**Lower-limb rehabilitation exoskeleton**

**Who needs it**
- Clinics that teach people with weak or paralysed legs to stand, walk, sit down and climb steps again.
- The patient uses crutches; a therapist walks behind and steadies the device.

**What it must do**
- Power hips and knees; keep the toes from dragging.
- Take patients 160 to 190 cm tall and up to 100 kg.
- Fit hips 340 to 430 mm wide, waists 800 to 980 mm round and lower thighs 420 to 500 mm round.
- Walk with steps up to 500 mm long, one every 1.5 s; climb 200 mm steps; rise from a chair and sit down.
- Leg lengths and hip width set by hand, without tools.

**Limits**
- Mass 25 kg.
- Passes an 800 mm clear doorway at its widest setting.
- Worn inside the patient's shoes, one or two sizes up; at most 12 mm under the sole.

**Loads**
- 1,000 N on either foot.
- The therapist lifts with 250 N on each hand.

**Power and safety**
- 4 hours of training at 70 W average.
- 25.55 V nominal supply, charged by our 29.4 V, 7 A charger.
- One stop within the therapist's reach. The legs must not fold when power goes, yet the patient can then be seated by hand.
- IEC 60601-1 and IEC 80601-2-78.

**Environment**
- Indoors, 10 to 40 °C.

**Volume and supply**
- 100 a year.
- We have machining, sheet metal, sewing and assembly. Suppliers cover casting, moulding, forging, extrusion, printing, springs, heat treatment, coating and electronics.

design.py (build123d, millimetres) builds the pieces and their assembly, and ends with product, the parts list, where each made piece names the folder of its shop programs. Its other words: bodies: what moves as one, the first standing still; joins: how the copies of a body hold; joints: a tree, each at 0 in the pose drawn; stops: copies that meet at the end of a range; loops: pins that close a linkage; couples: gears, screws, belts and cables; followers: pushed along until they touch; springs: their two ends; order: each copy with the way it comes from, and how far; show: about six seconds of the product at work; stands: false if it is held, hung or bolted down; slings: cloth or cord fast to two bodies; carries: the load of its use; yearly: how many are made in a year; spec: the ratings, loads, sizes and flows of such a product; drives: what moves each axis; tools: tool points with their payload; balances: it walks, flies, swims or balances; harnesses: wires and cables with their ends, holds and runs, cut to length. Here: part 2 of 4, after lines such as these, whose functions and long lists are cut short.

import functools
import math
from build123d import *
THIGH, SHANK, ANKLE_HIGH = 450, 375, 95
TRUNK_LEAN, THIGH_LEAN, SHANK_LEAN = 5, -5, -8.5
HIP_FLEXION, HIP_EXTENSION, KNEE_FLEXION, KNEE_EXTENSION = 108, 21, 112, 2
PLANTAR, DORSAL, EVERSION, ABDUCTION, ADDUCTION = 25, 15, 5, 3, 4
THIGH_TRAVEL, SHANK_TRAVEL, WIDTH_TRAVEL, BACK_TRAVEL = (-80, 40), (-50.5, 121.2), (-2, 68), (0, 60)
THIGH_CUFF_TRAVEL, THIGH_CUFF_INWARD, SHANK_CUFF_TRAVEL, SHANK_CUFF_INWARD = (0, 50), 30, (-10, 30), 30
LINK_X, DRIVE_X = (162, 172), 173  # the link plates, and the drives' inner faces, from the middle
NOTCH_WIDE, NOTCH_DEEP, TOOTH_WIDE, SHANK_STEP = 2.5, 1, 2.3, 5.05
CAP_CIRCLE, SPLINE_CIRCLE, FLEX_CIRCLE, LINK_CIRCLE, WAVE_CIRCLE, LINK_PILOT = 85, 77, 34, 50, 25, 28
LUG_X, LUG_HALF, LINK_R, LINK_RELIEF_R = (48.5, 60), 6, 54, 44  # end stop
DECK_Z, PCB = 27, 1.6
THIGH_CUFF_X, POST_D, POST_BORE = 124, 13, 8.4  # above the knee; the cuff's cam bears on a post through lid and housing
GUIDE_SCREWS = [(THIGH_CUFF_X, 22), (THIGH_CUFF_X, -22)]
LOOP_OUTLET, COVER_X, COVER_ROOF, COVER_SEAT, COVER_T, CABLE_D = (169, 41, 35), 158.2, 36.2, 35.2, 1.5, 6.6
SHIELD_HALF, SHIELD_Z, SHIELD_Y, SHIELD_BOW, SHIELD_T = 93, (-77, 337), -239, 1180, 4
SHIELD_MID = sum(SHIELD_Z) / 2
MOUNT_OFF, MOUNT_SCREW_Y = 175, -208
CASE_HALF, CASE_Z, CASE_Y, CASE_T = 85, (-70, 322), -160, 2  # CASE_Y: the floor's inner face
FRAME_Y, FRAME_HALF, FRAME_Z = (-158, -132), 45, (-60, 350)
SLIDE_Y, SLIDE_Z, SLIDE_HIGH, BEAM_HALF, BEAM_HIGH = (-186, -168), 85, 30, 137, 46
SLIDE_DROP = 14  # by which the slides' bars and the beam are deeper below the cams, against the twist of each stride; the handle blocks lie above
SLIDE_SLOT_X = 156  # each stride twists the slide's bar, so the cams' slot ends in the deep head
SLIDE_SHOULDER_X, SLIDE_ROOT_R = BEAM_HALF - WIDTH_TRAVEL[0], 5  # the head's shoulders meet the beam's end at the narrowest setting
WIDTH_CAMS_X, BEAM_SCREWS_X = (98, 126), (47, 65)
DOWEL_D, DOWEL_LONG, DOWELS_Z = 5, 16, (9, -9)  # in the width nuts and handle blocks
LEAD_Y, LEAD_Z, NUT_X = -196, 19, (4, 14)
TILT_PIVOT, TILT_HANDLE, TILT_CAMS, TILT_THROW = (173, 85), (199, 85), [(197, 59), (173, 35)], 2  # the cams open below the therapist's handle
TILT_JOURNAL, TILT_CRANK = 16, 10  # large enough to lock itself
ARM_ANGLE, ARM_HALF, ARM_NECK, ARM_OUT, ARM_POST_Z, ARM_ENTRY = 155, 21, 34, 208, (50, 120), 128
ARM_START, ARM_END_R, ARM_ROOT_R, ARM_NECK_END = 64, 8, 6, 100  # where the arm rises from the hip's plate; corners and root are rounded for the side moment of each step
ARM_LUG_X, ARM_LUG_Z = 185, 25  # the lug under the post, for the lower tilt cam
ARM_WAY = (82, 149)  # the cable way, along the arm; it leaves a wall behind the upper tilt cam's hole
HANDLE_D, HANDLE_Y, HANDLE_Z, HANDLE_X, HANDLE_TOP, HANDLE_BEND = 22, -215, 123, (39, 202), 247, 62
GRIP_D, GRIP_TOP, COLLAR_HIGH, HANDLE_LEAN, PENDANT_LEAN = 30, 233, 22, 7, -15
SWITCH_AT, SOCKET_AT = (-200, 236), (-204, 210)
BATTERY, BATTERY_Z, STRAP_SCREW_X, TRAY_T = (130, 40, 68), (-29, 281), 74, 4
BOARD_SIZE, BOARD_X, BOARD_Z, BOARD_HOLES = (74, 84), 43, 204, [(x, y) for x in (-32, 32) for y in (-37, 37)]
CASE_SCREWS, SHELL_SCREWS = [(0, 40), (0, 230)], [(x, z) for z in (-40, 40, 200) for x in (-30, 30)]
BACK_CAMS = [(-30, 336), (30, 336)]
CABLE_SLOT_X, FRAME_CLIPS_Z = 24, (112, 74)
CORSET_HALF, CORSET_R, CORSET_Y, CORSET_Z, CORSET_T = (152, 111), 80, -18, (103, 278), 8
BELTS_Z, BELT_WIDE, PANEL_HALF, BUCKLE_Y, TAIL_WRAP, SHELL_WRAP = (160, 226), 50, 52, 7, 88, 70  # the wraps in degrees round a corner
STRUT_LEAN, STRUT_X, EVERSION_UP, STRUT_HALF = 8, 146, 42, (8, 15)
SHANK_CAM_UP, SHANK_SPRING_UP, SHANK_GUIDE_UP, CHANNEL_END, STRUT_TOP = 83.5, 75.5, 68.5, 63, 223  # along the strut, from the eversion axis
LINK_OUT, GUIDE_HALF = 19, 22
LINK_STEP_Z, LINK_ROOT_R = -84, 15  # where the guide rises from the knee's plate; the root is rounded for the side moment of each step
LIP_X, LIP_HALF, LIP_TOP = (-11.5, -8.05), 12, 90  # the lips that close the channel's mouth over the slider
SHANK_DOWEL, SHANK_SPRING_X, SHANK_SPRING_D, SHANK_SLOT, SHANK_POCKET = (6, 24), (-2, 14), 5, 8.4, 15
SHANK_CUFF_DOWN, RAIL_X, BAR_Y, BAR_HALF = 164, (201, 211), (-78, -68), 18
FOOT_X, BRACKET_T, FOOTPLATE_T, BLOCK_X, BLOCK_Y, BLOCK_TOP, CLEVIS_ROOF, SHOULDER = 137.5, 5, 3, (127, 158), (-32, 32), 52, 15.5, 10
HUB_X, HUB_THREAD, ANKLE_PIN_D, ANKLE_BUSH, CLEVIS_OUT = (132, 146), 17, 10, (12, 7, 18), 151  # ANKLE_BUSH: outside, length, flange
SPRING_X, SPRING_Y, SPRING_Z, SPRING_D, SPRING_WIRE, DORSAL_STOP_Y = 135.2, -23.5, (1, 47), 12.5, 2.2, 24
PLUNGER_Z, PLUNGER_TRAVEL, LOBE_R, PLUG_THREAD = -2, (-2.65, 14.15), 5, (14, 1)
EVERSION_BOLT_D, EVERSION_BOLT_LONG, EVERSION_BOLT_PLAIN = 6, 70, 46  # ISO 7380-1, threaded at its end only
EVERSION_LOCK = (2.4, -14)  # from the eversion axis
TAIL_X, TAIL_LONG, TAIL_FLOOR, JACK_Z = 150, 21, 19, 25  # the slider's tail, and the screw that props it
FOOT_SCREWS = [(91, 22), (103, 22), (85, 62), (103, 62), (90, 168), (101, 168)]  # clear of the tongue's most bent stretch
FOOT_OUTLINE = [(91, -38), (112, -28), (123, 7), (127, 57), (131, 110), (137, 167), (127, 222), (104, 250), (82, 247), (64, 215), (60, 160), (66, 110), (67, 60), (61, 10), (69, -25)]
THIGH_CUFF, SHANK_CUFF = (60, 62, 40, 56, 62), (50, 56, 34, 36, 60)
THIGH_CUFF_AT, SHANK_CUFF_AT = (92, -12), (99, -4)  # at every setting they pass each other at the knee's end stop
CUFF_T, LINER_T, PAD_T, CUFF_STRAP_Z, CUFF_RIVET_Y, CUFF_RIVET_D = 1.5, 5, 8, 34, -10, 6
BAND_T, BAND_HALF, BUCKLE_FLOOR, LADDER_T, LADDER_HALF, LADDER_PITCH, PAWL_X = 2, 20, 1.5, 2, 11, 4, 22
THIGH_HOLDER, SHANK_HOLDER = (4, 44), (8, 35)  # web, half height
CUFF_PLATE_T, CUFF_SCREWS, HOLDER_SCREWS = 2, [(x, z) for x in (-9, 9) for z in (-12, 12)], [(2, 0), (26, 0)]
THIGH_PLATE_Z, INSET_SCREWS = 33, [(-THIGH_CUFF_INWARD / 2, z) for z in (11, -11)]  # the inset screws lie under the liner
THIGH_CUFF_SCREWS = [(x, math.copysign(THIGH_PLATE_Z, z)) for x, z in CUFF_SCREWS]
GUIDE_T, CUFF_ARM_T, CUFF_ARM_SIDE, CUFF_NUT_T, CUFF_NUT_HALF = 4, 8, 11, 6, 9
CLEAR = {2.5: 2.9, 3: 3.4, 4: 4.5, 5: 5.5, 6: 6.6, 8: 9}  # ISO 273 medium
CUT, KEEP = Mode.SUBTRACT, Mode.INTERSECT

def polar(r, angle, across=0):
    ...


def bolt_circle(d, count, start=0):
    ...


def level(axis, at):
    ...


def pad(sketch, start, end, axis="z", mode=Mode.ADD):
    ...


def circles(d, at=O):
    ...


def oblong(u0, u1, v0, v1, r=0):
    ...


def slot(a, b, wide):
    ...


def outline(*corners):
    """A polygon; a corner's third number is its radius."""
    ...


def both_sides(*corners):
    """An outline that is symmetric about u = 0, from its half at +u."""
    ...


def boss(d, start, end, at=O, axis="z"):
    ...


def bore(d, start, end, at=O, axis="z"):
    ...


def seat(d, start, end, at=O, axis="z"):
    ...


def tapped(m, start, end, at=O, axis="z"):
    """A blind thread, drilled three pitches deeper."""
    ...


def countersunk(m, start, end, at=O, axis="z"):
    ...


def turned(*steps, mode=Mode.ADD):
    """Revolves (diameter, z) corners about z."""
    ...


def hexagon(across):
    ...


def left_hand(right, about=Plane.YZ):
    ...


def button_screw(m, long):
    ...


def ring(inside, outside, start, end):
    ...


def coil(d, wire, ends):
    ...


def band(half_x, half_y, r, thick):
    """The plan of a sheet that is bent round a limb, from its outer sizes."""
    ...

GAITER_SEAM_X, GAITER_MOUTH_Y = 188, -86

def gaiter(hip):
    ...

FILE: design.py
@functools.cache
def gaiter_panel(hip, outer):
    whole = gaiter(hip)
    with BuildPart() as p:
        add(whole)
        pad(oblong(GAITER_SEAM_X, 260 if outer else 150, GAITER_MOUTH_Y, 80), -150, 100, mode=KEEP)
    return p.part


def make_hip_gaiter_outer():
    return gaiter_panel(True, True)


def make_hip_gaiter_inner():
    return gaiter_panel(True, False)


def make_knee_gaiter_outer():
    return gaiter_panel(False, True)


def make_knee_gaiter_inner():
    return gaiter_panel(False, False)


def make_left_hip_gaiter_outer():
    return left_hand(make_hip_gaiter_outer())


def make_left_hip_gaiter_inner():
    return left_hand(make_hip_gaiter_inner())


def make_left_knee_gaiter_outer():
    return left_hand(make_knee_gaiter_outer())


def make_left_knee_gaiter_inner():
    return left_hand(make_knee_gaiter_inner())


# ======== Links
def stop_relief(first, last):
    """The cut-out in which the housing's lug runs, one degree past the controller's range."""
    first, last = first - 1, last + 1
    with BuildSketch() as s:
        add(outline(polar(20, first, -LUG_HALF), polar(62, first, -LUG_HALF), *[polar(64, first + (last - first) * k / 6) for k in range(7)], polar(62, last, LUG_HALF), polar(20, last, LUG_HALF)))
        Circle(LINK_RELIEF_R, mode=CUT)
        fillet([s.vertices().sort_by_distance((*polar(LINK_RELIEF_R, a, w), 0))[0] for a, w in ((first, -LUG_HALF), (last, LUG_HALF))], 3.5)
    return s.sketch


def link_flange(angle):
    screws = bolt_circle(LINK_CIRCLE, 6, angle + 30)
    seat(LINK_PILOT, LINK_X[1], LINK_X[0], axis="x")
    bore(CLEAR[5], *LINK_X, screws, "x")
    bore(9.5, LINK_X[0], LINK_X[0] + 5.2, screws, "x")


def on_arm(along, across=0):
    return polar(along, ARM_ANGLE, across)


ARM_COVER_SCREWS = [on_arm(along, across) for along in (76, 112) for across in (-16, 16)]
ARM_END = [(*on_arm(ARM_START, side * ARM_HALF), ARM_END_R) for side in (1, -1)]


@functools.cache
def make_pelvic_arm():
    with BuildPart() as p:
        boss(2 * ARM_NECK_END + 40, *LINK_X, axis="x")
        pad(outline(*ARM_END, *[on_arm(ARM_NECK_END + 5, side * ARM_HALF) for side in (-1, 1)]), LINK_X[1], ARM_OUT, "x")
        fillet(p.edges(Select.LAST).group_by(Axis.X)[0], ARM_ROOT_R)
        neck = [(on_arm(30, side * 44), (*on_arm(66, side * ARM_NECK), 30), (*on_arm(88, side * ARM_HALF), 12), on_arm(ARM_NECK_END, side * ARM_HALF)) for side in (1, -1)]  # flared against the hip's side moment
        pad(outline(*neck[0], *neck[1][::-1]), LINK_X[0], ARM_OUT, "x", KEEP)
        boss(2 * LINK_R, *LINK_X, axis="x")
        pad(outline(*ARM_END, (*on_arm(168.7, -ARM_HALF), 16), (-144, ARM_POST_Z[1], 10), (SLIDE_Y[1], ARM_POST_Z[1]), (SLIDE_Y[1], ARM_POST_Z[0]), (*on_arm(163.3, ARM_HALF), 20)), LINK_X[0], ARM_OUT, "x")
        pad(outline((SLIDE_Y[1], ARM_POST_Z[0] + 10), (SLIDE_Y[1], ARM_LUG_Z), (-146, ARM_LUG_Z, 6), (*on_arm(146, ARM_HALF), 9), on_arm(130, ARM_HALF), on_arm(140, 0)), LINK_X[0], ARM_LUG_X, "x")
        pad(stop_relief(270 - HIP_EXTENSION, 270 + HIP_FLEXION), *LINK_X, "x", CUT)
        link_flange(ARM_ANGLE)
        pad(slot(*map(on_arm, ARM_WAY), 24), LINK_X[0], ARM_OUT - 8, "x", CUT)
        pad(slot((0, 0), on_arm(ARM_WAY[0]), 12), LINK_X[0], LINK_X[0] + 7, "x", CUT)
        tapped(3, LINK_X[0], LINK_X[0] + 7, ARM_COVER_SCREWS, "x")
        tapped(10, SLIDE_Y[1], SLIDE_Y[1] + 20.5, [TILT_PIVOT], "y")
        bore(12, SLIDE_Y[1], SLIDE_Y[1] + 1.8, [TILT_PIVOT], "y")
        tapped(8, SLIDE_Y[1], SLIDE_Y[1] + 15, TILT_CAMS, "y")
        pad(slot((TILT_HANDLE[0], SLIDE_Z), (TILT_HANDLE[0] + TILT_THROW + 0.3, SLIDE_Z), TILT_CRANK), SLIDE_Y[1], SLIDE_Y[1] + 7, "y", CUT)
    return p.part


def make_left_pelvic_arm():
    return left_hand(make_pelvic_arm())


def make_arm_cover():
    """Origin on the hip axis, x along the arm."""
    with BuildPart() as p:
        pad(outline((-17, -17, 15), (146, -22, 10), (146, 22, 10), (-17, 17, 15)), 0, 1)
        pad(oblong(-20, 150, -20.5, 20.5), 0, 1, mode=KEEP)
        bore(CLEAR[3], 0, 1, [(along, across) for along in (76, 112) for across in (-16, 16)])
        bore(12, 0, 1, [(ARM_ENTRY, 0)])
    return p.part


def make_grommet():
    with BuildPart() as p:
        turned((CABLE_D, -2), (16, -2), (16, 0), (12, 0), (12, 1), (16, 1), (16, 3), (CABLE_D, 3))
    return p.part


STRUT = Pos(STRUT_X, 0, EVERSION_UP - SHANK) * Rot(0, STRUT_LEAN, 0)  # in the shank's frame


def on_strut(out, up):
    place = (STRUT * Pos(out, 0, up)).position
    return place.X, place.Z


@functools.cache
def make_knee_link():
    """At the longest setting the stance load asks 4.4 kN of the cam; the lips close the guide against more."""
    side, wall = Plane(STRUT * Plane.YZ.location), STRUT_HALF[1] + 0.05
    mouth = [on_strut(LINK_OUT, CHANNEL_END), on_strut(LIP_X[0], CHANNEL_END), on_strut(LIP_X[0], LIP_TOP + 6), (*on_strut(-4, LIP_TOP + 22), 12)]
    with BuildSketch() as flank:
        Circle(LINK_R)
        add(both_sides((38, -30), (20, -140, 100), (20, -205, 60), (GUIDE_HALF, -230, 60), (GUIDE_HALF, -290)))
        fillet(flank.vertices().filter_by(lambda v: -50 < v.Y < -32), 30)
        add(stop_relief(90 - KNEE_EXTENSION, 90 + KNEE_FLEXION), mode=CUT)
    with BuildPart() as p:
        pad(outline((LINK_X[0], 60), (LINK_X[1], 60), (LINK_X[1], LINK_STEP_Z, LINK_ROOT_R), (RAIL_X[0] + 2, LINK_STEP_Z), (RAIL_X[0] + 2, -188), (*on_strut(LINK_OUT, 108), 30), *mouth, (LINK_X[0], on_strut(-4, 143.4)[1])), -60, 60, "y")
        pad(flank.sketch, 140, 210, "x", KEEP)
        for half, start, deep in ((wall, LIP_TOP, 40), (LIP_HALF, 40, 40), (wall, 40, STRUT_HALF[0] - LIP_X[1])):
            extrude(side.offset(STRUT_HALF[0]) * oblong(-half, half, start, 281, 8.5).face(), -deep, mode=CUT)
        for d, up, deep in ((SHANK_SLOT, SHANK_CAM_UP, 30), (SHANK_DOWEL[0], SHANK_GUIDE_UP, 30), (SHANK_SPRING_D + 0.3, SHANK_SPRING_UP, SHANK_SPRING_X[1])):
            extrude(side * circles(d, [(0, up)]).face(), deep, mode=CUT)
        pad(oblong(-40, 40, -SHANK_CUFF_DOWN - BAR_HALF - 0.05, -SHANK_CUFF_DOWN + BAR_HALF + 0.05), RAIL_X[0], 210, "x", CUT)
        pad(both_sides((14, -138, 6), (14, -116, 3), (40, -116), (40, -80)), 193, 210, "x", CUT)  # lightening
        tapped(8, RAIL_X[0], RAIL_X[0] - 15, [(0, -SHANK_CUFF_DOWN)], "x")
        link_flange(270)
    return p.part


def make_left_knee_link():
    return left_hand(make_knee_link())


SHANK_TICKS = [CHANNEL_END + 2 * SHANK_STEP * k for k in range(-4, 13)]  # 10 mm of shank length each
SHANK_NUT_UP = (SHANK_GUIDE_UP + (SHANK_SLOT - SHANK_DOWEL[0]) / 2, SHANK_CAM_UP)  # the centres of the nut's round ends
SHANK_LOCK_UP = sum(SHANK_NUT_UP) / 2
SHANK_NOTCHES, NOTCH_HALF = [SHANK_LOCK_UP + SHANK_STEP * (k + 0.5) for k in range(-12, 26)], 6


@functools.cache
def make_shank_slider():
    """Origin on the eversion axis, z up the strut."""
    half_x, half_y = STRUT_HALF
    low, high = (0, SHANK_NUT_UP[0] + SHANK_TRAVEL[0]), (0, SHANK_NUT_UP[1] + SHANK_TRAVEL[1] - 0.2)
    rise = half_y * math.tan(math.radians(KNEE_FLEXION + 1 - 90))  # at the shortest setting the tip lies along the folded knee's drive
    flat = [polar(TAIL_X - STRUT_X, STRUT_LEAN, z) for z in (-30, -5)]  # square to the jack screw
    with BuildSketch() as notches:
        with Locations(*[(0, z) for z in SHANK_NOTCHES]):
            SlotCenterToCenter(2 * NOTCH_HALF, NOTCH_WIDE)
    with BuildPart() as p:
        pad(outline((-half_y, -TAIL_LONG), (half_y, -TAIL_LONG), (half_y, STRUT_TOP + rise, 6), (-half_y, STRUT_TOP - rise, 2)), -half_x, half_x, "x")
        pad(outline(flat[0], (*flat[1], 6), (half_x + 2, 0), (half_x + 2, -30)), -half_y, half_y, "y", CUT)
        pad(outline((-half_x, -5), (-half_x, -TAIL_LONG), (3 - half_x, -TAIL_LONG)), -half_y, half_y, "y", CUT)
        pad(slot(low, high, SHANK_SLOT), -half_x, half_x, "x", CUT)
        pad(slot(low, high, SHANK_POCKET), -half_x, 0, "x", CUT)
        pad(notches.sketch, 0, NOTCH_DEEP, "x", CUT)
        seat(6.2, -half_y, half_y, axis="y")
        tapped(4, -half_y, -6, [EVERSION_LOCK], "y")
        for up in SHANK_TICKS:
            pad(slot((10, up), (16, up), 1), -half_x, 0.3 - half_x, "x", CUT)
    return p.part


def make_left_shank_slider():
    return left_hand(make_shank_slider())


def make_shank_nut():
    """Slides on a dowel of the link. The cam draws its teeth into the slider's notches, and a spring lifts them out."""
    low, stud, guide, spring = ((up - SHANK_LOCK_UP, 0) for up in (*SHANK_NUT_UP, SHANK_GUIDE_UP, SHANK_SPRING_UP))
    with BuildSketch() as teeth:
        with GridLocations(SHANK_STEP, 0, 4, 1):
            SlotCenterToCenter(2 * NOTCH_HALF - 0.2, TOOTH_WIDE, rotation=90)
        Rectangle(30, SHANK_SLOT, mode=CUT)
    with BuildPart() as p:
        pad(slot(low, stud, SHANK_POCKET - 0.6), 0, 6)
        pad(teeth.sketch, 0.1 - NOTCH_DEEP, 0)
        bore(8, 0, 6, [stud])
        bore(SHANK_DOWEL[0] + 0.1, 0, 6, [guide])
        bore(SHANK_SPRING_D + 0.3, 0, -SHANK_SPRING_X[0], [spring])
    return p.part


def make_shank_spring():
    return coil(SHANK_SPRING_D, 0.6, SHANK_SPRING_X)


def eversion_screw_at(angle):
    x, z = polar(EVERSION_LOCK[0], -STRUT_LEAN - angle, EVERSION_LOCK[1])
    return STRUT_X + x, EVERSION_UP + z


@functools.cache
def make_ankle_block():
    back, front, wall = -STRUT_HALF[1], STRUT_HALF[1] + 0.1, TAIL_X + 0.5
    with BuildPart() as p:
        pad(outline((BLOCK_X[0], -14), (CLEVIS_OUT, -14), (CLEVIS_OUT, 10, 8), (BLOCK_X[1], 19, 3), (BLOCK_X[1], BLOCK_TOP), (BLOCK_X[0], BLOCK_TOP)), *BLOCK_Y, "y")
        pad(outline((BLOCK_Y[1], 60), (BLOCK_Y[1], -14, 24), (BLOCK_Y[0], -14, 20), (BLOCK_Y[0], 60)), 120, 160, "x", KEEP)
        pad(oblong(131.5, 170, back, front, 4.2), JACK_Z + 8, BLOCK_TOP, mode=CUT)
        pad(outline((131.5, back, 4.2), (wall, back), (wall, front), (131.5, front, 4.2)), TAIL_FLOOR, BLOCK_TOP, mode=CUT)
        bore(8.4, TAIL_FLOOR, BLOCK_TOP, [(wall, back + 4.2), (wall, front - 4.2)])  # relief for the tail's corners
        pad(oblong(FOOT_X - 3.3, FOOT_X + 3.3, -40, 40), -20, CLEVIS_ROOF, mode=CUT)
        pad(oblong(HUB_X[0] - 1.1, HUB_X[1] + 1.1, -15, 15, 3.3), -20, CLEVIS_ROOF, mode=CUT)
        seat(ANKLE_PIN_D, BLOCK_X[0], CLEVIS_OUT, axis="x")
        seat(EVERSION_BOLT_D, BLOCK_Y[0], 0, [(STRUT_X, EVERSION_UP)], "y")
        bore(10.2, 0, BLOCK_Y[1], [(STRUT_X, EVERSION_UP)], "y")
        pad(slot(eversion_screw_at(0), eversion_screw_at(EVERSION - 0.9), CLEAR[4]), BLOCK_Y[0], 0, "y", CUT)
        bore(8, wall, BLOCK_X[1], [(0, JACK_Z)], "x")
        bore(PLUG_THREAD[0] - PLUG_THREAD[1], -14, BLOCK_TOP, [(SPRING_X, SPRING_Y)])
        bore(PLUG_THREAD[0], SPRING_Z[1] - 11, BLOCK_TOP, [(SPRING_X, SPRING_Y)])
        bore(CLEAR[8], -14, CLEVIS_ROOF, [(FOOT_X, DORSAL_STOP_Y)])
        tapped(8, CLEVIS_ROOF, 32, [(FOOT_X, DORSAL_STOP_Y)])
        bore(5.5, 32, BLOCK_TOP, [(FOOT_X, DORSAL_STOP_Y)])  # for the stop screw's key
    return p.part


def make_left_ankle_block():
    return left_hand(make_ankle_block())


def make_eversion_bolt():
    """Its plain shank carries the slider, and is set in the block's reamed cheek with retaining compound."""
    with BuildPart() as p:
        add(button_screw(EVERSION_BOLT_D, EVERSION_BOLT_LONG))
        add(ring(EVERSION_BOLT_D - 0.04, EVERSION_BOLT_D + 1, -EVERSION_BOLT_PLAIN, 0), mode=CUT)
    return p.part


def make_ankle_pin():
    d, groove = ANKLE_PIN_D - 0.04, BLOCK_X[0] - CLEVIS_OUT - 0.1
    with BuildPart() as p:
        turned((0, 1.5), (12, 1.5), (13, 1), (13, 0), (d, 0), (d, groove), (7, groove), (7, groove - 1), (d, groove - 1), (d, groove - 2.1), (d - 1, groove - 2.6), (0, groove - 2.6))
    return p.part


def make_ankle_hub():
    """Clamped in the foot bracket by its nut; it sets the bushes far enough apart for the foot's side moment. Origin on its inner end."""
    long, flange, inside = HUB_X[1] - HUB_X[0], FOOT_X - BRACKET_T / 2 - HUB_X[0], ANKLE_BUSH[0]
    with BuildPart() as p:
        turned((inside + 0.6, 0), (25, 0), (26, 0.5), (26, flange), (HUB_THREAD, flange), (HUB_THREAD, long - 0.6), (HUB_THREAD - 1.2, long), (inside + 0.6, long), (inside, long - 0.3), (inside, 0.3))
    return p.part


def make_hub_nut():
    with BuildPart() as p:  # DIN 981 KM3
        turned((HUB_THREAD, 0), (28, 0), (28, 4), (24, 5), (HUB_THREAD, 5))
        with PolarLocations(14, 4):
            Box(4, 4, 12, mode=CUT)
    return p.part


def make_ankle_spring():
    return coil(SPRING_D, SPRING_WIRE, SPRING_Z)


def make_ankle_plunger():
    """Its stem guides the spring, and meets the plug at full plantar flexion, before the coils close."""
    head, top, d = SPRING_Z[0] - PLUNGER_Z, SPRING_Z[1] - PLUNGER_Z - PLUNGER_TRAVEL[1], SPRING_D + 0.3
    with BuildPart() as p:
        turned((0, 0), (d - 0.6, 0), (d, 0.3), (d, head - 0.3), (d - 0.6, head), (7.4, head, 0.3), (7.4, top - 0.5), (6.4, top), (0, top))
    return p.part


def make_ankle_plug():
    """Flush, it leaves 25 degrees of plantar flexion. Each turn in adds 0.5 N m of toe lift and takes 2.4 degrees off, down to none; thread lock holds the setting."""
    d, long = PLUG_THREAD[0], BLOCK_TOP - SPRING_Z[1]
    with BuildPart() as p:
        turned((0, 0), (d - 1, 0), (d, 0.5), (d, long - 0.5), (d - 1, long), (0, long))
        pad(slot((-d / 2, 0), (d / 2, 0), 2.5), long - 1.5, long, mode=CUT)
    return p.part


def make_ankle_bush():
    """Origin under its flange."""
    outside, long, flange = ANKLE_BUSH
    with BuildPart() as p:
        turned((ANKLE_PIN_D, 1 - long), (outside - 0.6, 1 - long), (outside + 0.06, 1.5 - long), (outside + 0.06, 0), (flange, 0), (flange, 1), (ANKLE_PIN_D, 1))
    return p.part


def make_ankle_knob():
    neck = BLOCK_Y[1] - STRUT_HALF[1] + 1
    with BuildPart() as p:
        turned((CLEAR[6], 0), (9.4, 0), (10, 0.3), (10, neck), (18, neck), (20, neck + 1), (20, 29.5), (17, 31), (6, 31), (6, 14), (CLEAR[6], 14))
    return p.part


BRACKET_ROOT, BRACKET_BEND = (58, 108), 7.5  # the root flares for the moment of roll-off


def foot_bracket_upright():
    def head(y, z, *r):
        u, v = polar(y, SHANK_LEAN, z)
        return u, v + ANKLE_HIGH, *r
    foot = BRACKET_T + BRACKET_BEND
    return outline((BRACKET_ROOT[0], foot), (BRACKET_ROOT[1], foot), (BRACKET_ROOT[1], 23, 12), head(37, -5, 50), head(28.5, SHOULDER), head(2, SHOULDER), head(-3, -2),
                   head(SPRING_Y, PLUNGER_Z - 2), head(SPRING_Y, PLUNGER_Z - 9.5), head(-8, -15, 30), (BRACKET_ROOT[0], 24, 22))


def foot_bracket_tongue():
    """Runs on under the ball of the foot, and so takes the roll-off from the plate and its screws"""
    edge = FOOT_X - BRACKET_T / 2 - BRACKET_BEND
    return outline((edge, BRACKET_ROOT[0]), (edge, BRACKET_ROOT[1]), (107, BRACKET_ROOT[1], 20), (107, 176, 6), (85, 176, 6), (70, 112, 40), (86, 14, 6), (109, 14, 6), (112, BRACKET_ROOT[0], 12))


def foot_bracket_head():
    with BuildSketch() as s:
        add(foot_bracket_upright())
        with Locations((0, ANKLE_HIGH)):
            Circle(14.5)
            with Locations(polar(SPRING_Y, SHANK_LEAN, PLUNGER_Z - LOBE_R)):
                Circle(LOBE_R)  # lobe under the plunger
    return s.sketch


@functools.cache
def make_foot_bracket():
    edge, high = FOOT_X - BRACKET_T / 2 - BRACKET_BEND, BRACKET_T + BRACKET_BEND
    with BuildPart() as p:
        boss(2 * high, *BRACKET_ROOT, [(edge, high)], "y")
        bore(2 * BRACKET_BEND, *BRACKET_ROOT, [(edge, high)], "y")
        pad(oblong(edge, 150, 0, high), *BRACKET_ROOT, "y", KEEP)
        pad(foot_bracket_head(), FOOT_X - BRACKET_T / 2, FOOT_X + BRACKET_T / 2, "x")
        pad(foot_bracket_tongue(), 0, BRACKET_T)
        bore(HUB_THREAD, 130, 145, [(0, ANKLE_HIGH)], "x")
        bore(4, 0, BRACKET_T, FOOT_SCREWS)
    return p.part


def make_left_foot_bracket():
    return left_hand(make_foot_bracket())


def sole():
    with BuildSketch() as s:
        with BuildLine():
            Spline(*FOOT_OUTLINE, periodic=True)
        make_face()
    return s.sketch


def make_footplate():
    with BuildPart() as p:
        pad(sole(), 0, FOOTPLATE_T)
        pad(oblong(FOOT_X - BRACKET_T / 2 - BRACKET_BEND, 200, 0, BRACKET_ROOT[1] + 25, 25), 0, FOOTPLATE_T, mode=CUT)  # clears the bracket's bend
        countersunk(4, FOOTPLATE_T, 0, FOOT_SCREWS)
    return p.part


def make_left_footplate():
    return left_hand(make_footplate())


def make_insole():
    plan = sole().face()
    grid = [(x, y) for x in range(62, 140, 12) for y in range(-28, 250, 12)]
    with BuildPart() as p:
        pad(plan, -1, 1)
        bore(2, -1, 1, [at for at in grid if plan.is_inside(at) and plan.outer_wire().distance_to((*at, 0)) > 6])  # vents
    return p.part


# ======== Cuffs: origin in the middle of the limb, the device's leg at +x. A left cuff is a right one upside down.
CUFF_RIVETS, LADDER_OFF = [(CUFF_RIVET_Y, z) for z in (CUFF_STRAP_Z, -CUFF_STRAP_Z)], BAND_T + BUCKLE_FLOOR + LADDER_T


def cuff_shell(half_x, half_y, r, back, lobe, screws):
    tip = half_y - r
    with BuildPart() as p:
        pad(band(half_x, half_y, r, CUFF_T), -lobe, lobe)
        pad(oblong(-half_x, half_x, -half_y, -tip), -back, back, mode=KEEP)
        for x in (half_x - CUFF_T, -half_x):
            half = [(-tip, back), (-tip + 2, back, 2), (-tip + 12, lobe, 8), (tip, lobe, 10), (tip, 7, 10), (-tip + 8, 7, 6)]
            pad(outline(*half, *[(c[0], -c[1], *c[2:]) for c in half[::-1]]), x, x + CUFF_T, "x")
        bore(CLEAR[4], -half_y, 0, screws, "y")
        bore(CUFF_RIVET_D + 0.2, -half_x, half_x, CUFF_RIVETS, "x")
    return p.part


def cuff_liner(half_x, half_y, r, back, lobe, screws):
    """Slit on the inner side only: on the outer it covers the shell's slit, between skin and device."""
    with BuildPart() as p:
        pad(band(half_x - CUFF_T, half_y - CUFF_T, r - CUFF_T, LINER_T), -back - 3, back + 3)
        pad(oblong(-half_x, half_x, -half_y, half_y - r), -lobe, lobe, mode=KEEP)
        pad(slot((r - half_y + 15, 0), (half_y, 0), 14), -half_x, 0, "x", CUT)
        bore(9, -half_y, 0, screws, "y")
        bore(11, -half_x, half_x, CUFF_RIVETS, "x")
    return p.part


def cuff_pad(half_x, half_y, r, *_):
    with BuildPart() as p:
        pad(band(half_x, half_y, r, PAD_T), -25, 25)
        pad(oblong(-half_x, half_x, half_y - r, half_y), -25, 25, mode=KEEP)
    return p.part


def across_the_front(inner_y, outer_y):
    return outline((0, inner_y), (-90, inner_y), (-90, 90), (90, 90), (90, outer_y), (0, outer_y))


def cuff_band(half_x, half_y, r, *_):
    """Webbing from the outer rivet across the front; it carries the pad, and the buckle on its free end."""
    with BuildPart() as p:
        pad(band(half_x + BAND_T, half_y + BAND_T, r + BAND_T, BAND_T), -BAND_HALF, BAND_HALF)
        pad(across_the_front(CUFF_RIVET_Y + 11, CUFF_RIVET_Y - 12), -BAND_HALF, BAND_HALF, mode=KEEP)
        bore(CUFF_RIVET_D + 0.2, 0, 90, [(CUFF_RIVET_Y, 0)], "x")
    return p.part


def cuff_strap(half_x, half_y, r, *_):
    """The ladder: from the inner rivet through the buckle. All of its tail, which lies over the band, can be let out."""
    x, y, end = half_x + LADDER_OFF, half_y + LADDER_OFF, 14
    with BuildLine():
        back = FilletPolyline((-x, CUFF_RIVET_Y), (-x, y), (x, y), (x, end), radius=r + LADDER_OFF)
    steps = [run / back.length for run in range(PAWL_X, round(back.length) - 6, LADDER_PITCH)]
    with BuildSketch() as teeth:
        with Locations(*[Plane(back @ t, x_dir=back % t).location for t in steps]):
            Polygon((-1.5, 0.2), (1.5, -0.8), (1.5, 0.2), align=None)
    with BuildPart() as p:
        pad(band(x, y, r + LADDER_OFF, LADDER_T), -LADDER_HALF, LADDER_HALF)
        pad(across_the_front(CUFF_RIVET_Y, end), -LADDER_HALF, LADDER_HALF, mode=KEEP)
        boss(2 * LADDER_HALF - 1, -x, -half_x, [(CUFF_RIVET_Y, 0)], "x")
        bore(CUFF_RIVET_D + 0.2, -90, 0, [(CUFF_RIVET_Y, 0)], "x")
        pad(teeth.sketch, -8, 8, mode=CUT)
    return p.part


def inset_slots(wide, start, end, axis="z"):
    for x, z in INSET_SCREWS:
        pad(slot((x + 0.25, z), (x + THIGH_CUFF_INWARD - 0.25, z), wide), start, end, axis, CUT)


def make_thigh_cuff_shell():
    shell = cuff_shell(*THIGH_CUFF, THIGH_CUFF_SCREWS)
    with BuildPart() as p:
        add(shell)
        inset_slots(10, -THIGH_CUFF[1], 0, "y")  # for the screws' heads
    return p.part


def make_shank_cuff_shell():
    return cuff_shell(*SHANK_CUFF, CUFF_SCREWS)


def make_thigh_cuff_liner():
    return cuff_liner(*THIGH_CUFF, THIGH_CUFF_SCREWS)


def make_shank_cuff_liner():
    return cuff_liner(*SHANK_CUFF, CUFF_SCREWS)


def make_thigh_cuff_pad():
    return cuff_pad(*THIGH_CUFF)


def make_shank_cuff_pad():
    return cuff_pad(*SHANK_CUFF)


def make_thigh_cuff_band():
    return cuff_band(*THIGH_CUFF)


def make_shank_cuff_band():
    return cuff_band(*SHANK_CUFF)


def make_thigh_cuff_strap():
    return cuff_strap(*THIGH_CUFF)


def make_shank_cuff_strap():
    return cuff_strap(*SHANK_CUFF)


def make_ratchet_buckle():
    """Origin on the ladder's rivet, level with the band; the ladder runs through along x. Base, pawl and lever are one solid"""
    top = BUCKLE_FLOOR + LADDER_T
    with BuildPart() as p:
        pad(oblong(12, 34, -19, 19, 3), 0, BUCKLE_FLOOR)  # its rim is sewn to the band
        for y in (-15, 12):
            pad(outline((13, 0), (34, 0), (40, 10, 3), (17, 11, 4)), y, y + 3, "y")
        boss(6, -12, 12, [(PAWL_X, top + 3.5)], "y")  # pawl
        pad(outline((PAWL_X - 1.5, top + 2), (PAWL_X - 1.5, top + 0.3), (PAWL_X + 1.5, top - 0.7), (PAWL_X + 1.5, top + 2)), -7.5, 7.5, "y")
        pad(outline((20, -12, 4), (52, -16, 8), (52, 16, 8), (20, 12, 4)), 8.5, 12)  # lever
        for y in (-6, 0, 6):
            pad(slot((30, y), (46, 1.3 * y), 3), 11, 12, mode=CUT)
    return p.part


def make_thigh_cuff_plate():
    """Inside the shell, under the liner, behind each strap"""
    with BuildPart() as p:
        pad(oblong(-16, 16, -11, 11, 6), 0, CUFF_PLATE_T)
        bore(CLEAR[4], 0, CUFF_PLATE_T, [(x, 0) for x, _ in CUFF_SCREWS[::2]])
    return p.part


def make_cuff_plate():
    """Inside the shell, under the liner: it spreads the straps' pull over the shell's height"""
    with BuildPart() as p:
        pad(oblong(-15, 15, -35, 35, 8), 0, CUFF_PLATE_T)
        bore(CLEAR[4], 0, CUFF_PLATE_T, CUFF_SCREWS)
    return p.part


def cuff_holder(web, half, pockets=((-29, 29),)):
    """Origin on the cuff's back, z away from it; the bar lies along x between the ribs."""
    pad(oblong(-34, 34, -half, half, 8), 0, web)
    for side in (1, -1):
        pad(oblong(-34, 34, side * (BAR_HALF + 0.3), side * 22.5), web, web + 4)
        for pocket in pockets:
            pad(oblong(*pocket, side * 24, side * (half - 4), 3.3), web - 2, web, mode=CUT)


def make_thigh_cuff_holder():
    web = THIGH_HOLDER[0]
    with BuildPart() as p:
        cuff_holder(*THIGH_HOLDER, ((-29, -14), (14, 29)))
        for z in (THIGH_PLATE_Z, -THIGH_PLATE_Z):
            pad(oblong(-13, 13, z - 4, z + 4, 3), web, web + 3)
        bore(4, 0, web + 3, THIGH_CUFF_SCREWS)
        inset_slots(CLEAR[5], 0, web)
    return p.part


def make_shank_cuff_holder():
    with BuildPart() as p:
        cuff_holder(*SHANK_HOLDER)
        bore(4, 0, SHANK_HOLDER[0], CUFF_SCREWS)
        bore(6, 0, SHANK_HOLDER[0], HOLDER_SCREWS)
    return p.part


def make_cuff_guide():
    """On the knee drive's inner face, in the drive's frame."""
    with BuildPart() as p:
        pad(oblong(THIGH_CUFF_X - 24, THIGH_CUFF_X + 24, -29, 29, 4), -8, 0)
        pad(oblong(THIGH_CUFF_X - BAR_HALF - 0.3, THIGH_CUFF_X + BAR_HALF + 0.3, -30, 30), -8, -GUIDE_T, mode=CUT)
        bore(POST_BORE, -8, 0, [(THIGH_CUFF_X, 0)])
        countersunk(4, -GUIDE_T, 0, GUIDE_SCREWS)
    return p.part


CUFF_ARM_X, CUFF_ARM_Y, CUFF_ARM_BEND = (68, DRIVE_X - GUIDE_T), (THIGH_CUFF_AT[1] - THIGH_CUFF[1] - THIGH_HOLDER[0] - CUFF_ARM_T, 22), 10

def make_thigh_cuff_arm():
    (x0, x1), (y0, y1), t = CUFF_ARM_X, CUFF_ARM_Y, CUFF_ARM_T
    inner, groove = x1 - CUFF_ARM_SIDE, CUFF_NUT_HALF + 0.2
    with BuildPart() as p:
        pad(outline((x0, y0), (x1, y0, CUFF_ARM_BEND + t), (x1, y1), (inner, y1, 4), (inner, y0 + t, CUFF_ARM_BEND), (x0, y0 + t)), -BAR_HALF, BAR_HALF)
        pad(slot((0.5 - THIGH_CUFF_TRAVEL[1], 0), (-0.5 - THIGH_CUFF_TRAVEL[0], 0), CLEAR[8]), inner, x1, "x", CUT)
        pad(oblong(-THIGH_CUFF_TRAVEL[1] - 10, y1 + 10, -groove, groove, 4.2), inner, inner + CUFF_NUT_T, "x", CUT)  # the nut lies flush
        bore(5, y0, y0 + t, [(THIGH_CUFF_AT[0] + x, z) for x, z in INSET_SCREWS], "y")
    return p.part


def make_cuff_nut():
    with BuildPart() as p:
        pad(oblong(-CUFF_NUT_HALF, CUFF_NUT_HALF, -8, 8, 2), 0, CUFF_NUT_T)
        bore(8, 0, CUFF_NUT_T)
    return p.part


BAR_SCREWS = [(RAIL_X[0] - 1, z) for z in (7, -7)]


def make_shank_cuff_rail():
    with BuildPart() as p:
        pad(outline((BAR_Y[1], -BAR_HALF), (30, -BAR_HALF, 4), (30, BAR_HALF, 4), (BAR_Y[1], BAR_HALF)), *RAIL_X, "x")
        pad(oblong(RAIL_X[0] - 12, RAIL_X[1], BAR_Y[1], BAR_Y[1] + 16), -BAR_HALF, BAR_HALF)  # foot for the bar
        pad(oblong(BAR_Y[1] + 16, 40, -12, 12, 6), RAIL_X[1] - 2, RAIL_X[1], "x", CUT)
        pad(slot((0.5 - SHANK_CUFF_TRAVEL[1], 0), (-0.5 - SHANK_CUFF_TRAVEL[0], 0), CLEAR[8]), *RAIL_X, "x", CUT)
        tapped(5, BAR_Y[1], BAR_Y[1] + 11.5, BAR_SCREWS, "y")
    return p.part


def make_shank_cuff_bar():
    x = SHANK_CUFF_AT[0]
    with BuildPart() as p:
        pad(outline((57, -BAR_HALF, 5), (RAIL_X[1] + 3, -BAR_HALF, 2), (RAIL_X[1] + 3, BAR_HALF, 2), (57, BAR_HALF, 5)), *BAR_Y, "y")
        pad(oblong(59, RAIL_X[1] + 12, -13, 13, 6), BAR_Y[0], BAR_Y[0] + 4, "y", CUT)
        pad(slot((x + HOLDER_SCREWS[0][0] - SHANK_CUFF_INWARD + 0.3, 0), (x + HOLDER_SCREWS[1][0] - 0.3, 0), CLEAR[6]), *BAR_Y, "y", CUT)
        bore(CLEAR[5], *BAR_Y, BAR_SCREWS, "y")
    return p.part


# ======== Pelvis and back
def mirrored(spots):
    return [(side * x, z) for side in (1, -1) for x, z in spots]


BEAM_SCREWS, BLOCK_SCREWS = (mirrored([(x, z) for x in BEAM_SCREWS_X]) for z in (SLIDE_Z, HANDLE_Z))
BLOCK_DOWELS, NUT_DOWELS = (mirrored([(sum(xs) / 2, middle + z) for z in DOWELS_Z]) for xs, middle in ((BEAM_SCREWS_X, HANDLE_Z), (NUT_X, SLIDE_Z)))
WIDTH_TICKS = [BEAM_HALF - 10 * k for k in range(7)]  # 20 mm of hip width each
BACK_TICKS = [FRAME_Z[1] - 10 * k for k in range(7)]  # 5 cm of body height each


def make_back_frame():
    web = FRAME_Y[1] - 6
    with BuildPart() as p:
        pad(both_sides((FRAME_HALF, FRAME_Z[0], 10), (FRAME_HALF, 62, 9), (73, 62, 5), (73, 138, 5), (FRAME_HALF, 138, 9), (FRAME_HALF, FRAME_Z[1], 10)), web, FRAME_Y[1], "y")
        pad(both_sides((4, -50, 3), (4, 0), (7, 62), (7, 188), (4, 264), (4, 316, 3)), FRAME_Y[0], web, "y")  # the rib tapers with its moment
        for side in (1, -1):
            pad(oblong(side * 39, side * 73, 62, 138, 5), FRAME_Y[0], web, "y")
            pad(oblong(side * 43, side * 69, 93, 107, 5.5), FRAME_Y[0], web, "y", CUT)
            for z in ((-28, 28), (148, 188), (212, 264), (274, 320)):
                pad(oblong(side * 12, side * 37, *z, 8), web, FRAME_Y[1], "y", CUT)
        tapped(6, FRAME_Y[0], FRAME_Y[0] + 13, BEAM_SCREWS, "y")
        bore(CLEAR[6], *FRAME_Y, BLOCK_SCREWS + BACK_CAMS, "y")
        bore(11, FRAME_Y[1] - 14, FRAME_Y[1], BLOCK_SCREWS, "y")
        tapped(4, FRAME_Y[0], FRAME_Y[0] + 10, CASE_SCREWS, "y")
        bore(4, *FRAME_Y, SHELL_SCREWS, "y")
        bore(DOWEL_D, FRAME_Y[0], FRAME_Y[0] + 8, BLOCK_DOWELS, "y")
    return p.part


def shield_inside(z):
    return SHIELD_Y + SHIELD_BOW - math.sqrt((SHIELD_BOW - SHIELD_T) ** 2 - (z - SHIELD_MID) ** 2)


STRAP_SCREWS = [(x, z) for z in BATTERY_Z for x in (STRAP_SCREW_X, -STRAP_SCREW_X)]
STANDOFFS = [(side * BOARD_X + x, BOARD_Z + y) for side in (1, -1) for x, y in BOARD_HOLES]
BUSH_SCREWS = [(LEAD_Y + 14, LEAD_Z), (LEAD_Y - 14, LEAD_Z)]
MOUNT_SCREWS = [(MOUNT_SCREW_Y, SHIELD_MID + MOUNT_OFF), (MOUNT_SCREW_Y, SHIELD_MID - MOUNT_OFF)]
CASE_END_Y = -216
CORNER, CORNER_Y, CORNER_STEP = (17, 12), -184, 9  # the block behind each lower corner's screw
CORNER_AT = (CASE_HALF - CASE_T - CORNER[0] / 2, CORNER_Y, CASE_Z[0] + CASE_T + CORNER[1] / 2)


def make_back_case():
    (z0, z1), front, t = CASE_Z, CASE_Y + CASE_T, CASE_T
    with BuildPart() as p:
        pad(outline((-CASE_HALF, -240), (-CASE_HALF, front, 2 * t), (CASE_HALF, front, 2 * t), (CASE_HALF, -240), (CASE_HALF - t, -240), (CASE_HALF - t, CASE_Y, t), (t - CASE_HALF, CASE_Y, t), (t - CASE_HALF, -240)), z0 + 2 * t, z1 - 2 * t)
        pad(circles(2 * (SHIELD_BOW - SHIELD_T - 1), [(SHIELD_Y + SHIELD_BOW, SHIELD_MID)]), -90, 90, "x", KEEP)
        pad(outline((CASE_END_Y, z0), (front, z0, 2 * t), (front, z1, 2 * t), (CASE_END_Y, z1), (CASE_END_Y, z1 - t), (CASE_Y, z1 - t, t), (CASE_Y, z0 + t, t), (CASE_END_Y, z0 + t)), 3 * t - CASE_HALF, CASE_HALF - 3 * t, "x")
        for side in (1, -1):
            pad(oblong(-188, front, SLIDE_Z - SLIDE_DROP - 23.5, SLIDE_Z + 23.5), side * (CASE_HALF - 3 * t), side * CASE_HALF, "x", CUT)  # the beam passes
            pad(oblong(side * CABLE_SLOT_X - 8, side * CABLE_SLOT_X + 8, 122, 152, 5), CASE_Y, front, "y", CUT)
        pad(slot((HANDLE_Y, HANDLE_Z), (-250, HANDLE_Z), HANDLE_D + 1), -90, 90, "x", CUT)
        bore(17, -90, 90, [(LEAD_Y, LEAD_Z)], "x")
        bore(CLEAR[4], -90, 90, MOUNT_SCREWS, "x")
        bore(4.2, -90, 90, BUSH_SCREWS, "x")
        bore(10.2, 0, 90, [SWITCH_AT], "x")
        bore(16.2, -90, 0, [SOCKET_AT], "x")  # charge socket
        bore(CLEAR[3], -90, 90, [CORNER_AT[1:]], "x")
        bore(CLEAR[3], z0, z0 + t, mirrored([(CORNER_AT[0], CORNER_Y - CORNER_STEP)]))
        bore(CLEAR[6], CASE_Y, front, BEAM_SCREWS + BLOCK_SCREWS + BLOCK_DOWELS, "y")
        bore(CLEAR[4], CASE_Y, front, CASE_SCREWS, "y")
        bore(4.2, CASE_Y, front, STRAP_SCREWS + STANDOFFS, "y")
    return p.part


def make_case_corner():
    """Ties the side wall to the end wall under the lower battery. Origin in the middle of its width and height, on the side wall's screw."""
    x, z = CORNER[0] / 2, CORNER[1] / 2
    with BuildPart() as p:
        pad(oblong(-x, x, -CORNER_STEP - 5, 5, 1), -z, z)
        bore(3, -x, x, axis="x")
        bore(3, -z, z, [(0, -CORNER_STEP)])
    return p.part


def make_back_shield():
    half = math.degrees(math.asin((SHIELD_Z[1] - SHIELD_MID) / SHIELD_BOW))
    axis = Axis((0, SHIELD_Y + SHIELD_BOW, SHIELD_MID), (1, 0, 0))
    with BuildPart() as p:
        revolve((level("z", SHIELD_MID) * oblong(-SHIELD_HALF, SHIELD_HALF, SHIELD_Y, SHIELD_Y + SHIELD_T).face()).rotate(axis, -half), axis, 2 * half)
        fillet(p.edges().filter_by(lambda e: e.length < 2 * SHIELD_T), 15)
    return p.part


def make_shield_mount():
    """Origin on its screw, in the middle of its width."""
    face = [(shield_inside(SHIELD_MID + MOUNT_OFF + z) - MOUNT_SCREW_Y, z) for z in (10, -10)]
    with BuildPart() as p:
        pad(outline((6, -10, 3), (6, 10, 3), *face), -7, 7, "x")
        bore(5, -7, 7, axis="x")
    return p.part


def make_pelvic_beam():
    with BuildPart() as p:
        pad(oblong(-BEAM_HALF, BEAM_HALF, SLIDE_Z - SLIDE_DROP - BEAM_HIGH / 2, SLIDE_Z + BEAM_HIGH / 2), SLIDE_Y[0] + 1, CASE_Y, "y")
        pad(oblong(-150, 150, SLIDE_Z - SLIDE_DROP - SLIDE_HIGH / 2, SLIDE_Z + SLIDE_HIGH / 2), *SLIDE_Y, "y", CUT)
        fillet(p.edges(Select.LAST).filter_by(Axis.Y), SLIDE_ROOT_R + 0.5)  # the channel's mouths clear the slides' roots
        pad(oblong(-32, 32, SLIDE_Z - 10, SLIDE_Z + 10, 9), SLIDE_Y[1], CASE_Y, "y", CUT)  # lightening
        countersunk(6, SLIDE_Y[1], CASE_Y, BEAM_SCREWS, "y")
        bore(6, SLIDE_Y[1], CASE_Y, mirrored([(x, SLIDE_Z) for x in WIDTH_CAMS_X]), "y")
    return p.part


def tilted(spot, angle):
    u, v = polar(spot[0] - TILT_PIVOT[0], angle, spot[1] - TILT_PIVOT[1])
    return TILT_PIVOT[0] + u, v


@functools.cache
def make_width_slide():
    """Origin at the height of its cams' slot."""
    half, end = SLIDE_HIGH / 2 - 0.05, ARM_POST_Z[1] - SLIDE_Z
    handle, low = [(TILT_HANDLE[0], 0)], ARM_LUG_Z - SLIDE_Z - 2
    under, over = ([(NUT_X[0], side * half - drop), (SLIDE_SHOULDER_X, side * half - drop, SLIDE_ROOT_R), (SLIDE_SHOULDER_X, side * BEAM_HIGH / 2 - drop)] for side, drop in ((-1, SLIDE_DROP), (1, 0)))
    head = (153, -BEAM_HIGH / 2 - SLIDE_DROP, 10), (160, low, 8), (ARM_LUG_X, low, 10), (ARM_OUT + 4, -end - 1, 10), (ARM_OUT + 4, end, 10), (168, end, 8), (158, BEAM_HIGH / 2, 10)
    with BuildPart() as p:
        pad(outline(*under, *head, *over[::-1]), *SLIDE_Y, "y")
        pad(slot((WIDTH_CAMS_X[0] - WIDTH_TRAVEL[1] + 0.3, 0), (SLIDE_SLOT_X, 0), CLEAR[6]), *SLIDE_Y, "y", CUT)
        for cam in TILT_CAMS:
            pad(slot(tilted(cam, ABDUCTION - 0.5), tilted(cam, 0.5 - ADDUCTION), CLEAR[8]), *SLIDE_Y, "y", CUT)
        seat(12, *SLIDE_Y, [(TILT_PIVOT[0], 0)], "y")
        seat(TILT_JOURNAL, *SLIDE_Y, handle, "y")
        bore(4, TILT_HANDLE[0], 220, [(sum(SLIDE_Y) / 2, 0)], "x")
        tapped(4, SLIDE_Y[0], SLIDE_Y[0] + 10, [(sum(NUT_X) / 2, 0)], "y")
        bore(DOWEL_D, *SLIDE_Y, [(sum(NUT_X) / 2, z) for z in DOWELS_Z], "y")
        for x in WIDTH_TICKS:
            pad(slot((x, 11), (x, 16), 1), SLIDE_Y[0], SLIDE_Y[0] + 0.3, "y", CUT)
    return p.part


def make_left_width_slide():
    return left_hand(make_width_slide())


def make_width_nut():
    """Of tempered steel, greased: its arm bears a handwheel that is turned against shut cams. Origin on the lead screw, in the middle of its width."""
    up, face = SLIDE_Z - LEAD_Z, SLIDE_Y[0] - LEAD_Y
    with BuildPart() as p:
        pad(outline((face, -9, 6), (face, up + 14), (face - 8, up + 14), (face - 8, up - 18, 10), (-9, 12, 10), (-9, -9, 6)), -5, 5, "x")
        bore(10, -5, 5, axis="x")
        bore(CLEAR[4], 0, face, [(0, up)], "y")
        bore(DOWEL_D + 0.1, 0, face, [(0, up + z) for z in DOWELS_Z], "y")
    return p.part


def make_width_screw():
    """z is the distance from the middle of the back."""
    with BuildPart() as p:
        turned((0, 1), (8, 1), (10, 2), (10, 79), (8, 79), (8, CASE_HALF - 2), (16, CASE_HALF - 2), (16, CASE_HALF - 0.05), (7.96, CASE_HALF - 0.05), (7.96, 108.5), (7, 109), (0, 109))
        pad(oblong(3.5, 6, -5, 5), 95, 109, mode=CUT)
    return p.part


def make_width_bush():
    with BuildPart() as p:
        turned((8.6, 0), (38, 0), (38, 7.6), (37.2, 8), (8, 8), (8, 0.3))
        countersunk(3, 8, 0, [(0, y - LEAD_Y) for y, _ in BUSH_SCREWS])
    return p.part


def make_knob():
    with BuildPart() as p:
        turned((8.6, 0), (22, 0), (22, 8), (33, 8), (33, 19), (30, 20.5), (22, 20.5), (22, 18.5), (0, 18.5), (0, 16), (8, 16), (8, 0.3))
        bore(9, 8, 21, bolt_circle(38, 8, 22.5))
        bore(4, 0, 12, [(0, 4.5)], "x")
    return p.part


def make_tilt_pin():
    with BuildPart() as p:  # ISO 7379 shoulder screw
        turned((0, 9), (17, 9), (18, 8.5), (18, 0), (11.96, 0), (11.96, -20), (10, -20), (10, -35), (8, -36), (0, -36))
        pad(hexagon(6), 3, 8, mode=CUT)
    return p.part


def make_tilt_handle():
    journal, groove = TILT_JOURNAL - 0.05, TILT_JOURNAL - 2.4
    with BuildPart() as p:
        turned((0, 26), (21, 26), (24, 24.5), (24, 12), (20, 12), (20, 0.6), (19, 0.1), (journal, 0.1), (journal, -6.9), (groove, -6.9), (groove, -11.1), (journal, -11.1), (journal, -17.8), (0, -17.8))
        boss(TILT_CRANK - 0.08, -24, -17.8, [(TILT_THROW, 0)])
        bore(7, 12, 26, bolt_circle(28, 8))
    return p.part


def make_handle_block():
    """Origin on the tube's axis, in the middle of its width."""
    face, crest, screws = CASE_Y - HANDLE_Y, polar(8, HANDLE_LEAN, 15), Plane.XY.rotated((HANDLE_LEAN, 0, 0))
    with BuildPart() as p:
        pad(outline((-16, -14.5, 6), (face, -14.5), (face, crest[1]), crest, (*polar(-14.3, HANDLE_LEAN, 15), 6)), -17, 17, "x")
        seat(HANDLE_D + 0.1, 17, -17, axis="x")
        pad(oblong(17, 36, -9, 9, 6), -17, 17, "x", CUT)
        tapped(6, face, face - 13, [(9, 0), (-9, 0)], "y")
        bore(DOWEL_D + 0.1, face, face - 8, [(0, z) for z in DOWELS_Z], "y")
        for d, deep in ((CLEAR[5], 16), (5, -16)):
            extrude([screws * hole for hole in circles(d, [(9, 0), (-9, 0)]).faces()], deep, mode=CUT)
    return p.part


def handle_tube(outside, inside, start, top):
    """Origin on the lower leg's axis, in the middle of the back."""
    with BuildPart() as p:
        with BuildLine(Plane.XZ):
            FilletPolyline((start, 0), (HANDLE_X[1], 0), (HANDLE_X[1], top - HANDLE_Z), radius=HANDLE_BEND)
        with BuildSketch(Plane.YZ.offset(start)):
            Circle(outside / 2)
            Circle(inside / 2, mode=CUT)
        sweep()
    return p.part


def make_handle():
    tube = handle_tube(HANDLE_D, HANDLE_D - 3, HANDLE_X[0], HANDLE_TOP)
    with BuildPart() as p:
        add(tube)
        bore(5.2, -12, 12, [(x, 0) for x in BEAM_SCREWS_X])
    return p.part


def make_grip():
    return handle_tube(GRIP_D, HANDLE_D, 134, GRIP_TOP)


def make_handle_collar():
    with BuildPart() as p:
        turned((22.8, 0), (28, 0), (28, COLLAR_HIGH - 2), (24, COLLAR_HIGH), (16, COLLAR_HIGH), (16, 14), (22.2, 14), (22.2, 0.3))
    return p.part


def make_pendant_collar():
    """As the stop button's collar, with a plain bore in place of the thread."""
    return make_handle_collar()


def make_stop_button():
    with BuildPart() as p:
        turned((0, 17), (18, 17, 3), (18, 9), (12, 9), (12, 4), (19, 4), (19, 0), (16, 0), (16, -8), (14, -8), (14, -24), (0, -24))
    return p.part


PENDANT = Pos(0, 0, 4.5) * Rot(0, PENDANT_LEAN, 0)  # the head, over its neck
PENDANT_SCREWS = [(10.5, 12), (5, 37)]


def pendant_side(inset=0):
    return outline((-24 + inset, inset, 3), (14 - inset / 2, inset, 4), (21 - inset, 18, 6), (12 - inset, 48 - inset, 8), (-24 + inset, 47 - inset, 3))


def make_pendant():
    with BuildPart() as head:
        pad(pendant_side(), -13, 11, "x")
        fillet(head.edges().group_by(Axis.X)[0], 2)
    with BuildPart() as room:
        pad(pendant_side(2.5), -10.5, 20, "x")
        bore(6, -11, 11, PENDANT_SCREWS, "x")
        boss(1.8, 3, 12, PENDANT_SCREWS, "x")
        pad(oblong(-30, 30, 0, 55), 11, 20, "x")
        pad(oblong(-6, 6, 16, 34, 1), -25, -20, "y")
    with BuildPart() as p:
        turned((0, -8), (15.8, -8), (15.8, 0), (24, 0), (24, 8.5), (0, 8.5))
        add(PENDANT * head.part)
        add(PENDANT * room.part, mode=CUT)
        bore(11, -8, 11)
    return p.part


def make_pendant_lid():
    with BuildPart() as p:
        pad(pendant_side(), 11, 13, "x")
        fillet(p.edges().group_by(Axis.X)[-1], 1.2)
        bore(2.5, 11, 13, PENDANT_SCREWS, "x")
    return p.part


def make_keypad():
    with BuildPart() as p:
        pad(oblong(-9.5, 9.5, 5, 44, 2), -25, -24, "y")
        pad(oblong(-5.5, 5.5, 17, 33, 1), -24, -20, "y")
        for z in (12, 24.5, 37):
            pad(oblong(-7, 7, z - 4.5, z + 4.5, 2.5), -27.5, -25, "y")
    return p.part


def make_main_switch():
    with BuildPart() as p:
        turned((0, -26), (22, -26), (22, -CASE_T), (10, -CASE_T), (10, 7), (8, 7), (8, -5.9), (14.1, -5.9), (14.1, -8), (0, -8))
    return p.part


def make_switch_shaft():
    with BuildPart() as p:
        boss(7.96, -8, 23)
        boss(14, -8, -6)
        pad(oblong(3.5, 6, -5, 5), 10, 23, mode=CUT)
    return p.part


def make_charge_socket():
    with BuildPart() as p:
        turned((0, -16), (16, -16), (16, 0), (20, 0), (20, 3), (13, 3), (13, -6), (0, -6))
    return p.part


def panel_nut(thread, across):
    with BuildPart() as p:
        pad(hexagon(across), 0, 3)
        bore(thread, 0, 3)
    return p.part


def make_battery():
    """Origin on the case's floor, z away from it."""
    with BuildPart() as p:
        pad(oblong(-BATTERY[0] / 2, BATTERY[0] / 2, -BATTERY[2] / 2, BATTERY[2] / 2), 0, BATTERY[1])
        fillet(p.edges(), 4)
    return p.part


def make_battery_tray():
    x, y = BATTERY[0] / 2 + 0.3, BATTERY[2] / 2 + 0.3
    with BuildPart() as p:
        pad(oblong(-80, 80, -y - 2.6, y + 2.6, 4), 0, TRAY_T)
        pad(oblong(-x, x, -y, y, 4), 0, TRAY_T, mode=CUT)
        bore(CLEAR[4], 0, TRAY_T, [(STRAP_SCREW_X, 0), (-STRAP_SCREW_X, 0)])
    return p.part


def make_battery_strap():
    x, z = BATTERY[0] / 2 + 0.3, BATTERY[1] + 2 - TRAY_T
    half = [(x + 1, z + 1, 2), (x + 1, 1, 1), (80, 1), (80, 0), (x, 0, 2), (x, z, 1)]
    with BuildPart() as p:
        pad(outline(*half, *[(-c[0], *c[1:]) for c in half[::-1]]), -10, 10, "y")
        bore(CLEAR[3], 0, 1, [(STRAP_SCREW_X, 0), (-STRAP_SCREW_X, 0)])
    return p.part


def make_battery_pad():
    with BuildPart() as p:
        pad(oblong(-58, 58, -10, 10, 1), 0, 3)
    return p.part


def back_board():
    with BuildPart() as p:
        pad(oblong(-BOARD_SIZE[0] / 2, BOARD_SIZE[0] / 2, -BOARD_SIZE[1] / 2, BOARD_SIZE[1] / 2, 2), 0, PCB)
        bore(3.2, 0, PCB, BOARD_HOLES)
    return p.part


def make_main_board():
    return back_board()


def make_power_board():
    return back_board()


def make_back_plate():
    y = FRAME_Y[1]
    with BuildPart() as p:
        pad(both_sides((42, 264, 12), (58, 322, 80), (114, 426, 32), (0, 402, 150)), y, y + 3, "y")
        for side, (x, z) in zip((-1, 1), BACK_CAMS):
            pad(slot((x, z - BACK_TRAVEL[1] + 0.3), (x, z - BACK_TRAVEL[0] - 0.3), CLEAR[6]), y, y + 3, "y", CUT)
            pad(slot((side * 49, 393), (side * 69, 389), 4), y, y + 3, "y", CUT)  # for the shoulder straps
        for z in BACK_TICKS:
            pad(oblong(-6, 6, z - 0.1, z + 0.1), y, y + 0.3, "y", CUT)
    return p.part


def make_back_pad():
    y = FRAME_Y[1] + 3
    with BuildPart() as p:
        pad(both_sides((122, 280, 9), (122, 299, 9), (64, 318, 20), (134, 446, 42), (0, 428, 200)), y, y + 16, "y")
        fillet(p.edges().group_by(Axis.Y)[-1], 8)
        pad(oblong(-42, 42, 260, BACK_CAMS[0][1] - BACK_TRAVEL[0] + 10, 7), y, y + 7.5, "y", CUT)
    return p.part


def make_back_nut():
    with BuildPart() as p:
        pad(oblong(-39, 39, -7, 7, 3), 0, 6)
        bore(6, 0, 6, [(x, 0) for x, _ in BACK_CAMS])
    return p.part


# Shell, corset and belts: origin on the trunk's middle line.
SHELL = (CORSET_HALF[0] + 3, CORSET_HALF[1] + 3, CORSET_R + 3)
WAIST_BELT = (CORSET_HALF[0] + 2, CORSET_HALF[1] + 2, CORSET_R + 2)


def make_pelvic_shell():
    """It backs the pelvis and ends short of the flanks, so that it takes every hip width; only the soft liner goes on."""
    back, corner = -SHELL[1], (CORSET_HALF[0] - CORSET_R, CORSET_R - CORSET_HALF[1])
    wing = tuple(c + v for c, v in zip(corner, polar(2 * SHELL[2], SHELL_WRAP - 90)))
    with BuildPart() as p:
        pad(band(*SHELL, 3), -69, 139)
        pad(both_sides((wing[0], back - 9), wing, corner), -80, 150, mode=KEEP)
        pad(outline((back, -69), (back + 3, -69), (0, -48), (0, 150), (back, 150)), -160, 160, "x", KEEP)  # the lower edge sweeps up to the flanks
        fillet(p.edges().filter_by(lambda e: e.length < 4).sort_by(Axis.Y)[-4:], 20)
        pad(both_sides((44, 130), (44, 256, 12)), back, back + 3, "y")
        bore(CLEAR[4], back, 0, SHELL_SCREWS, "y")
    return p.part
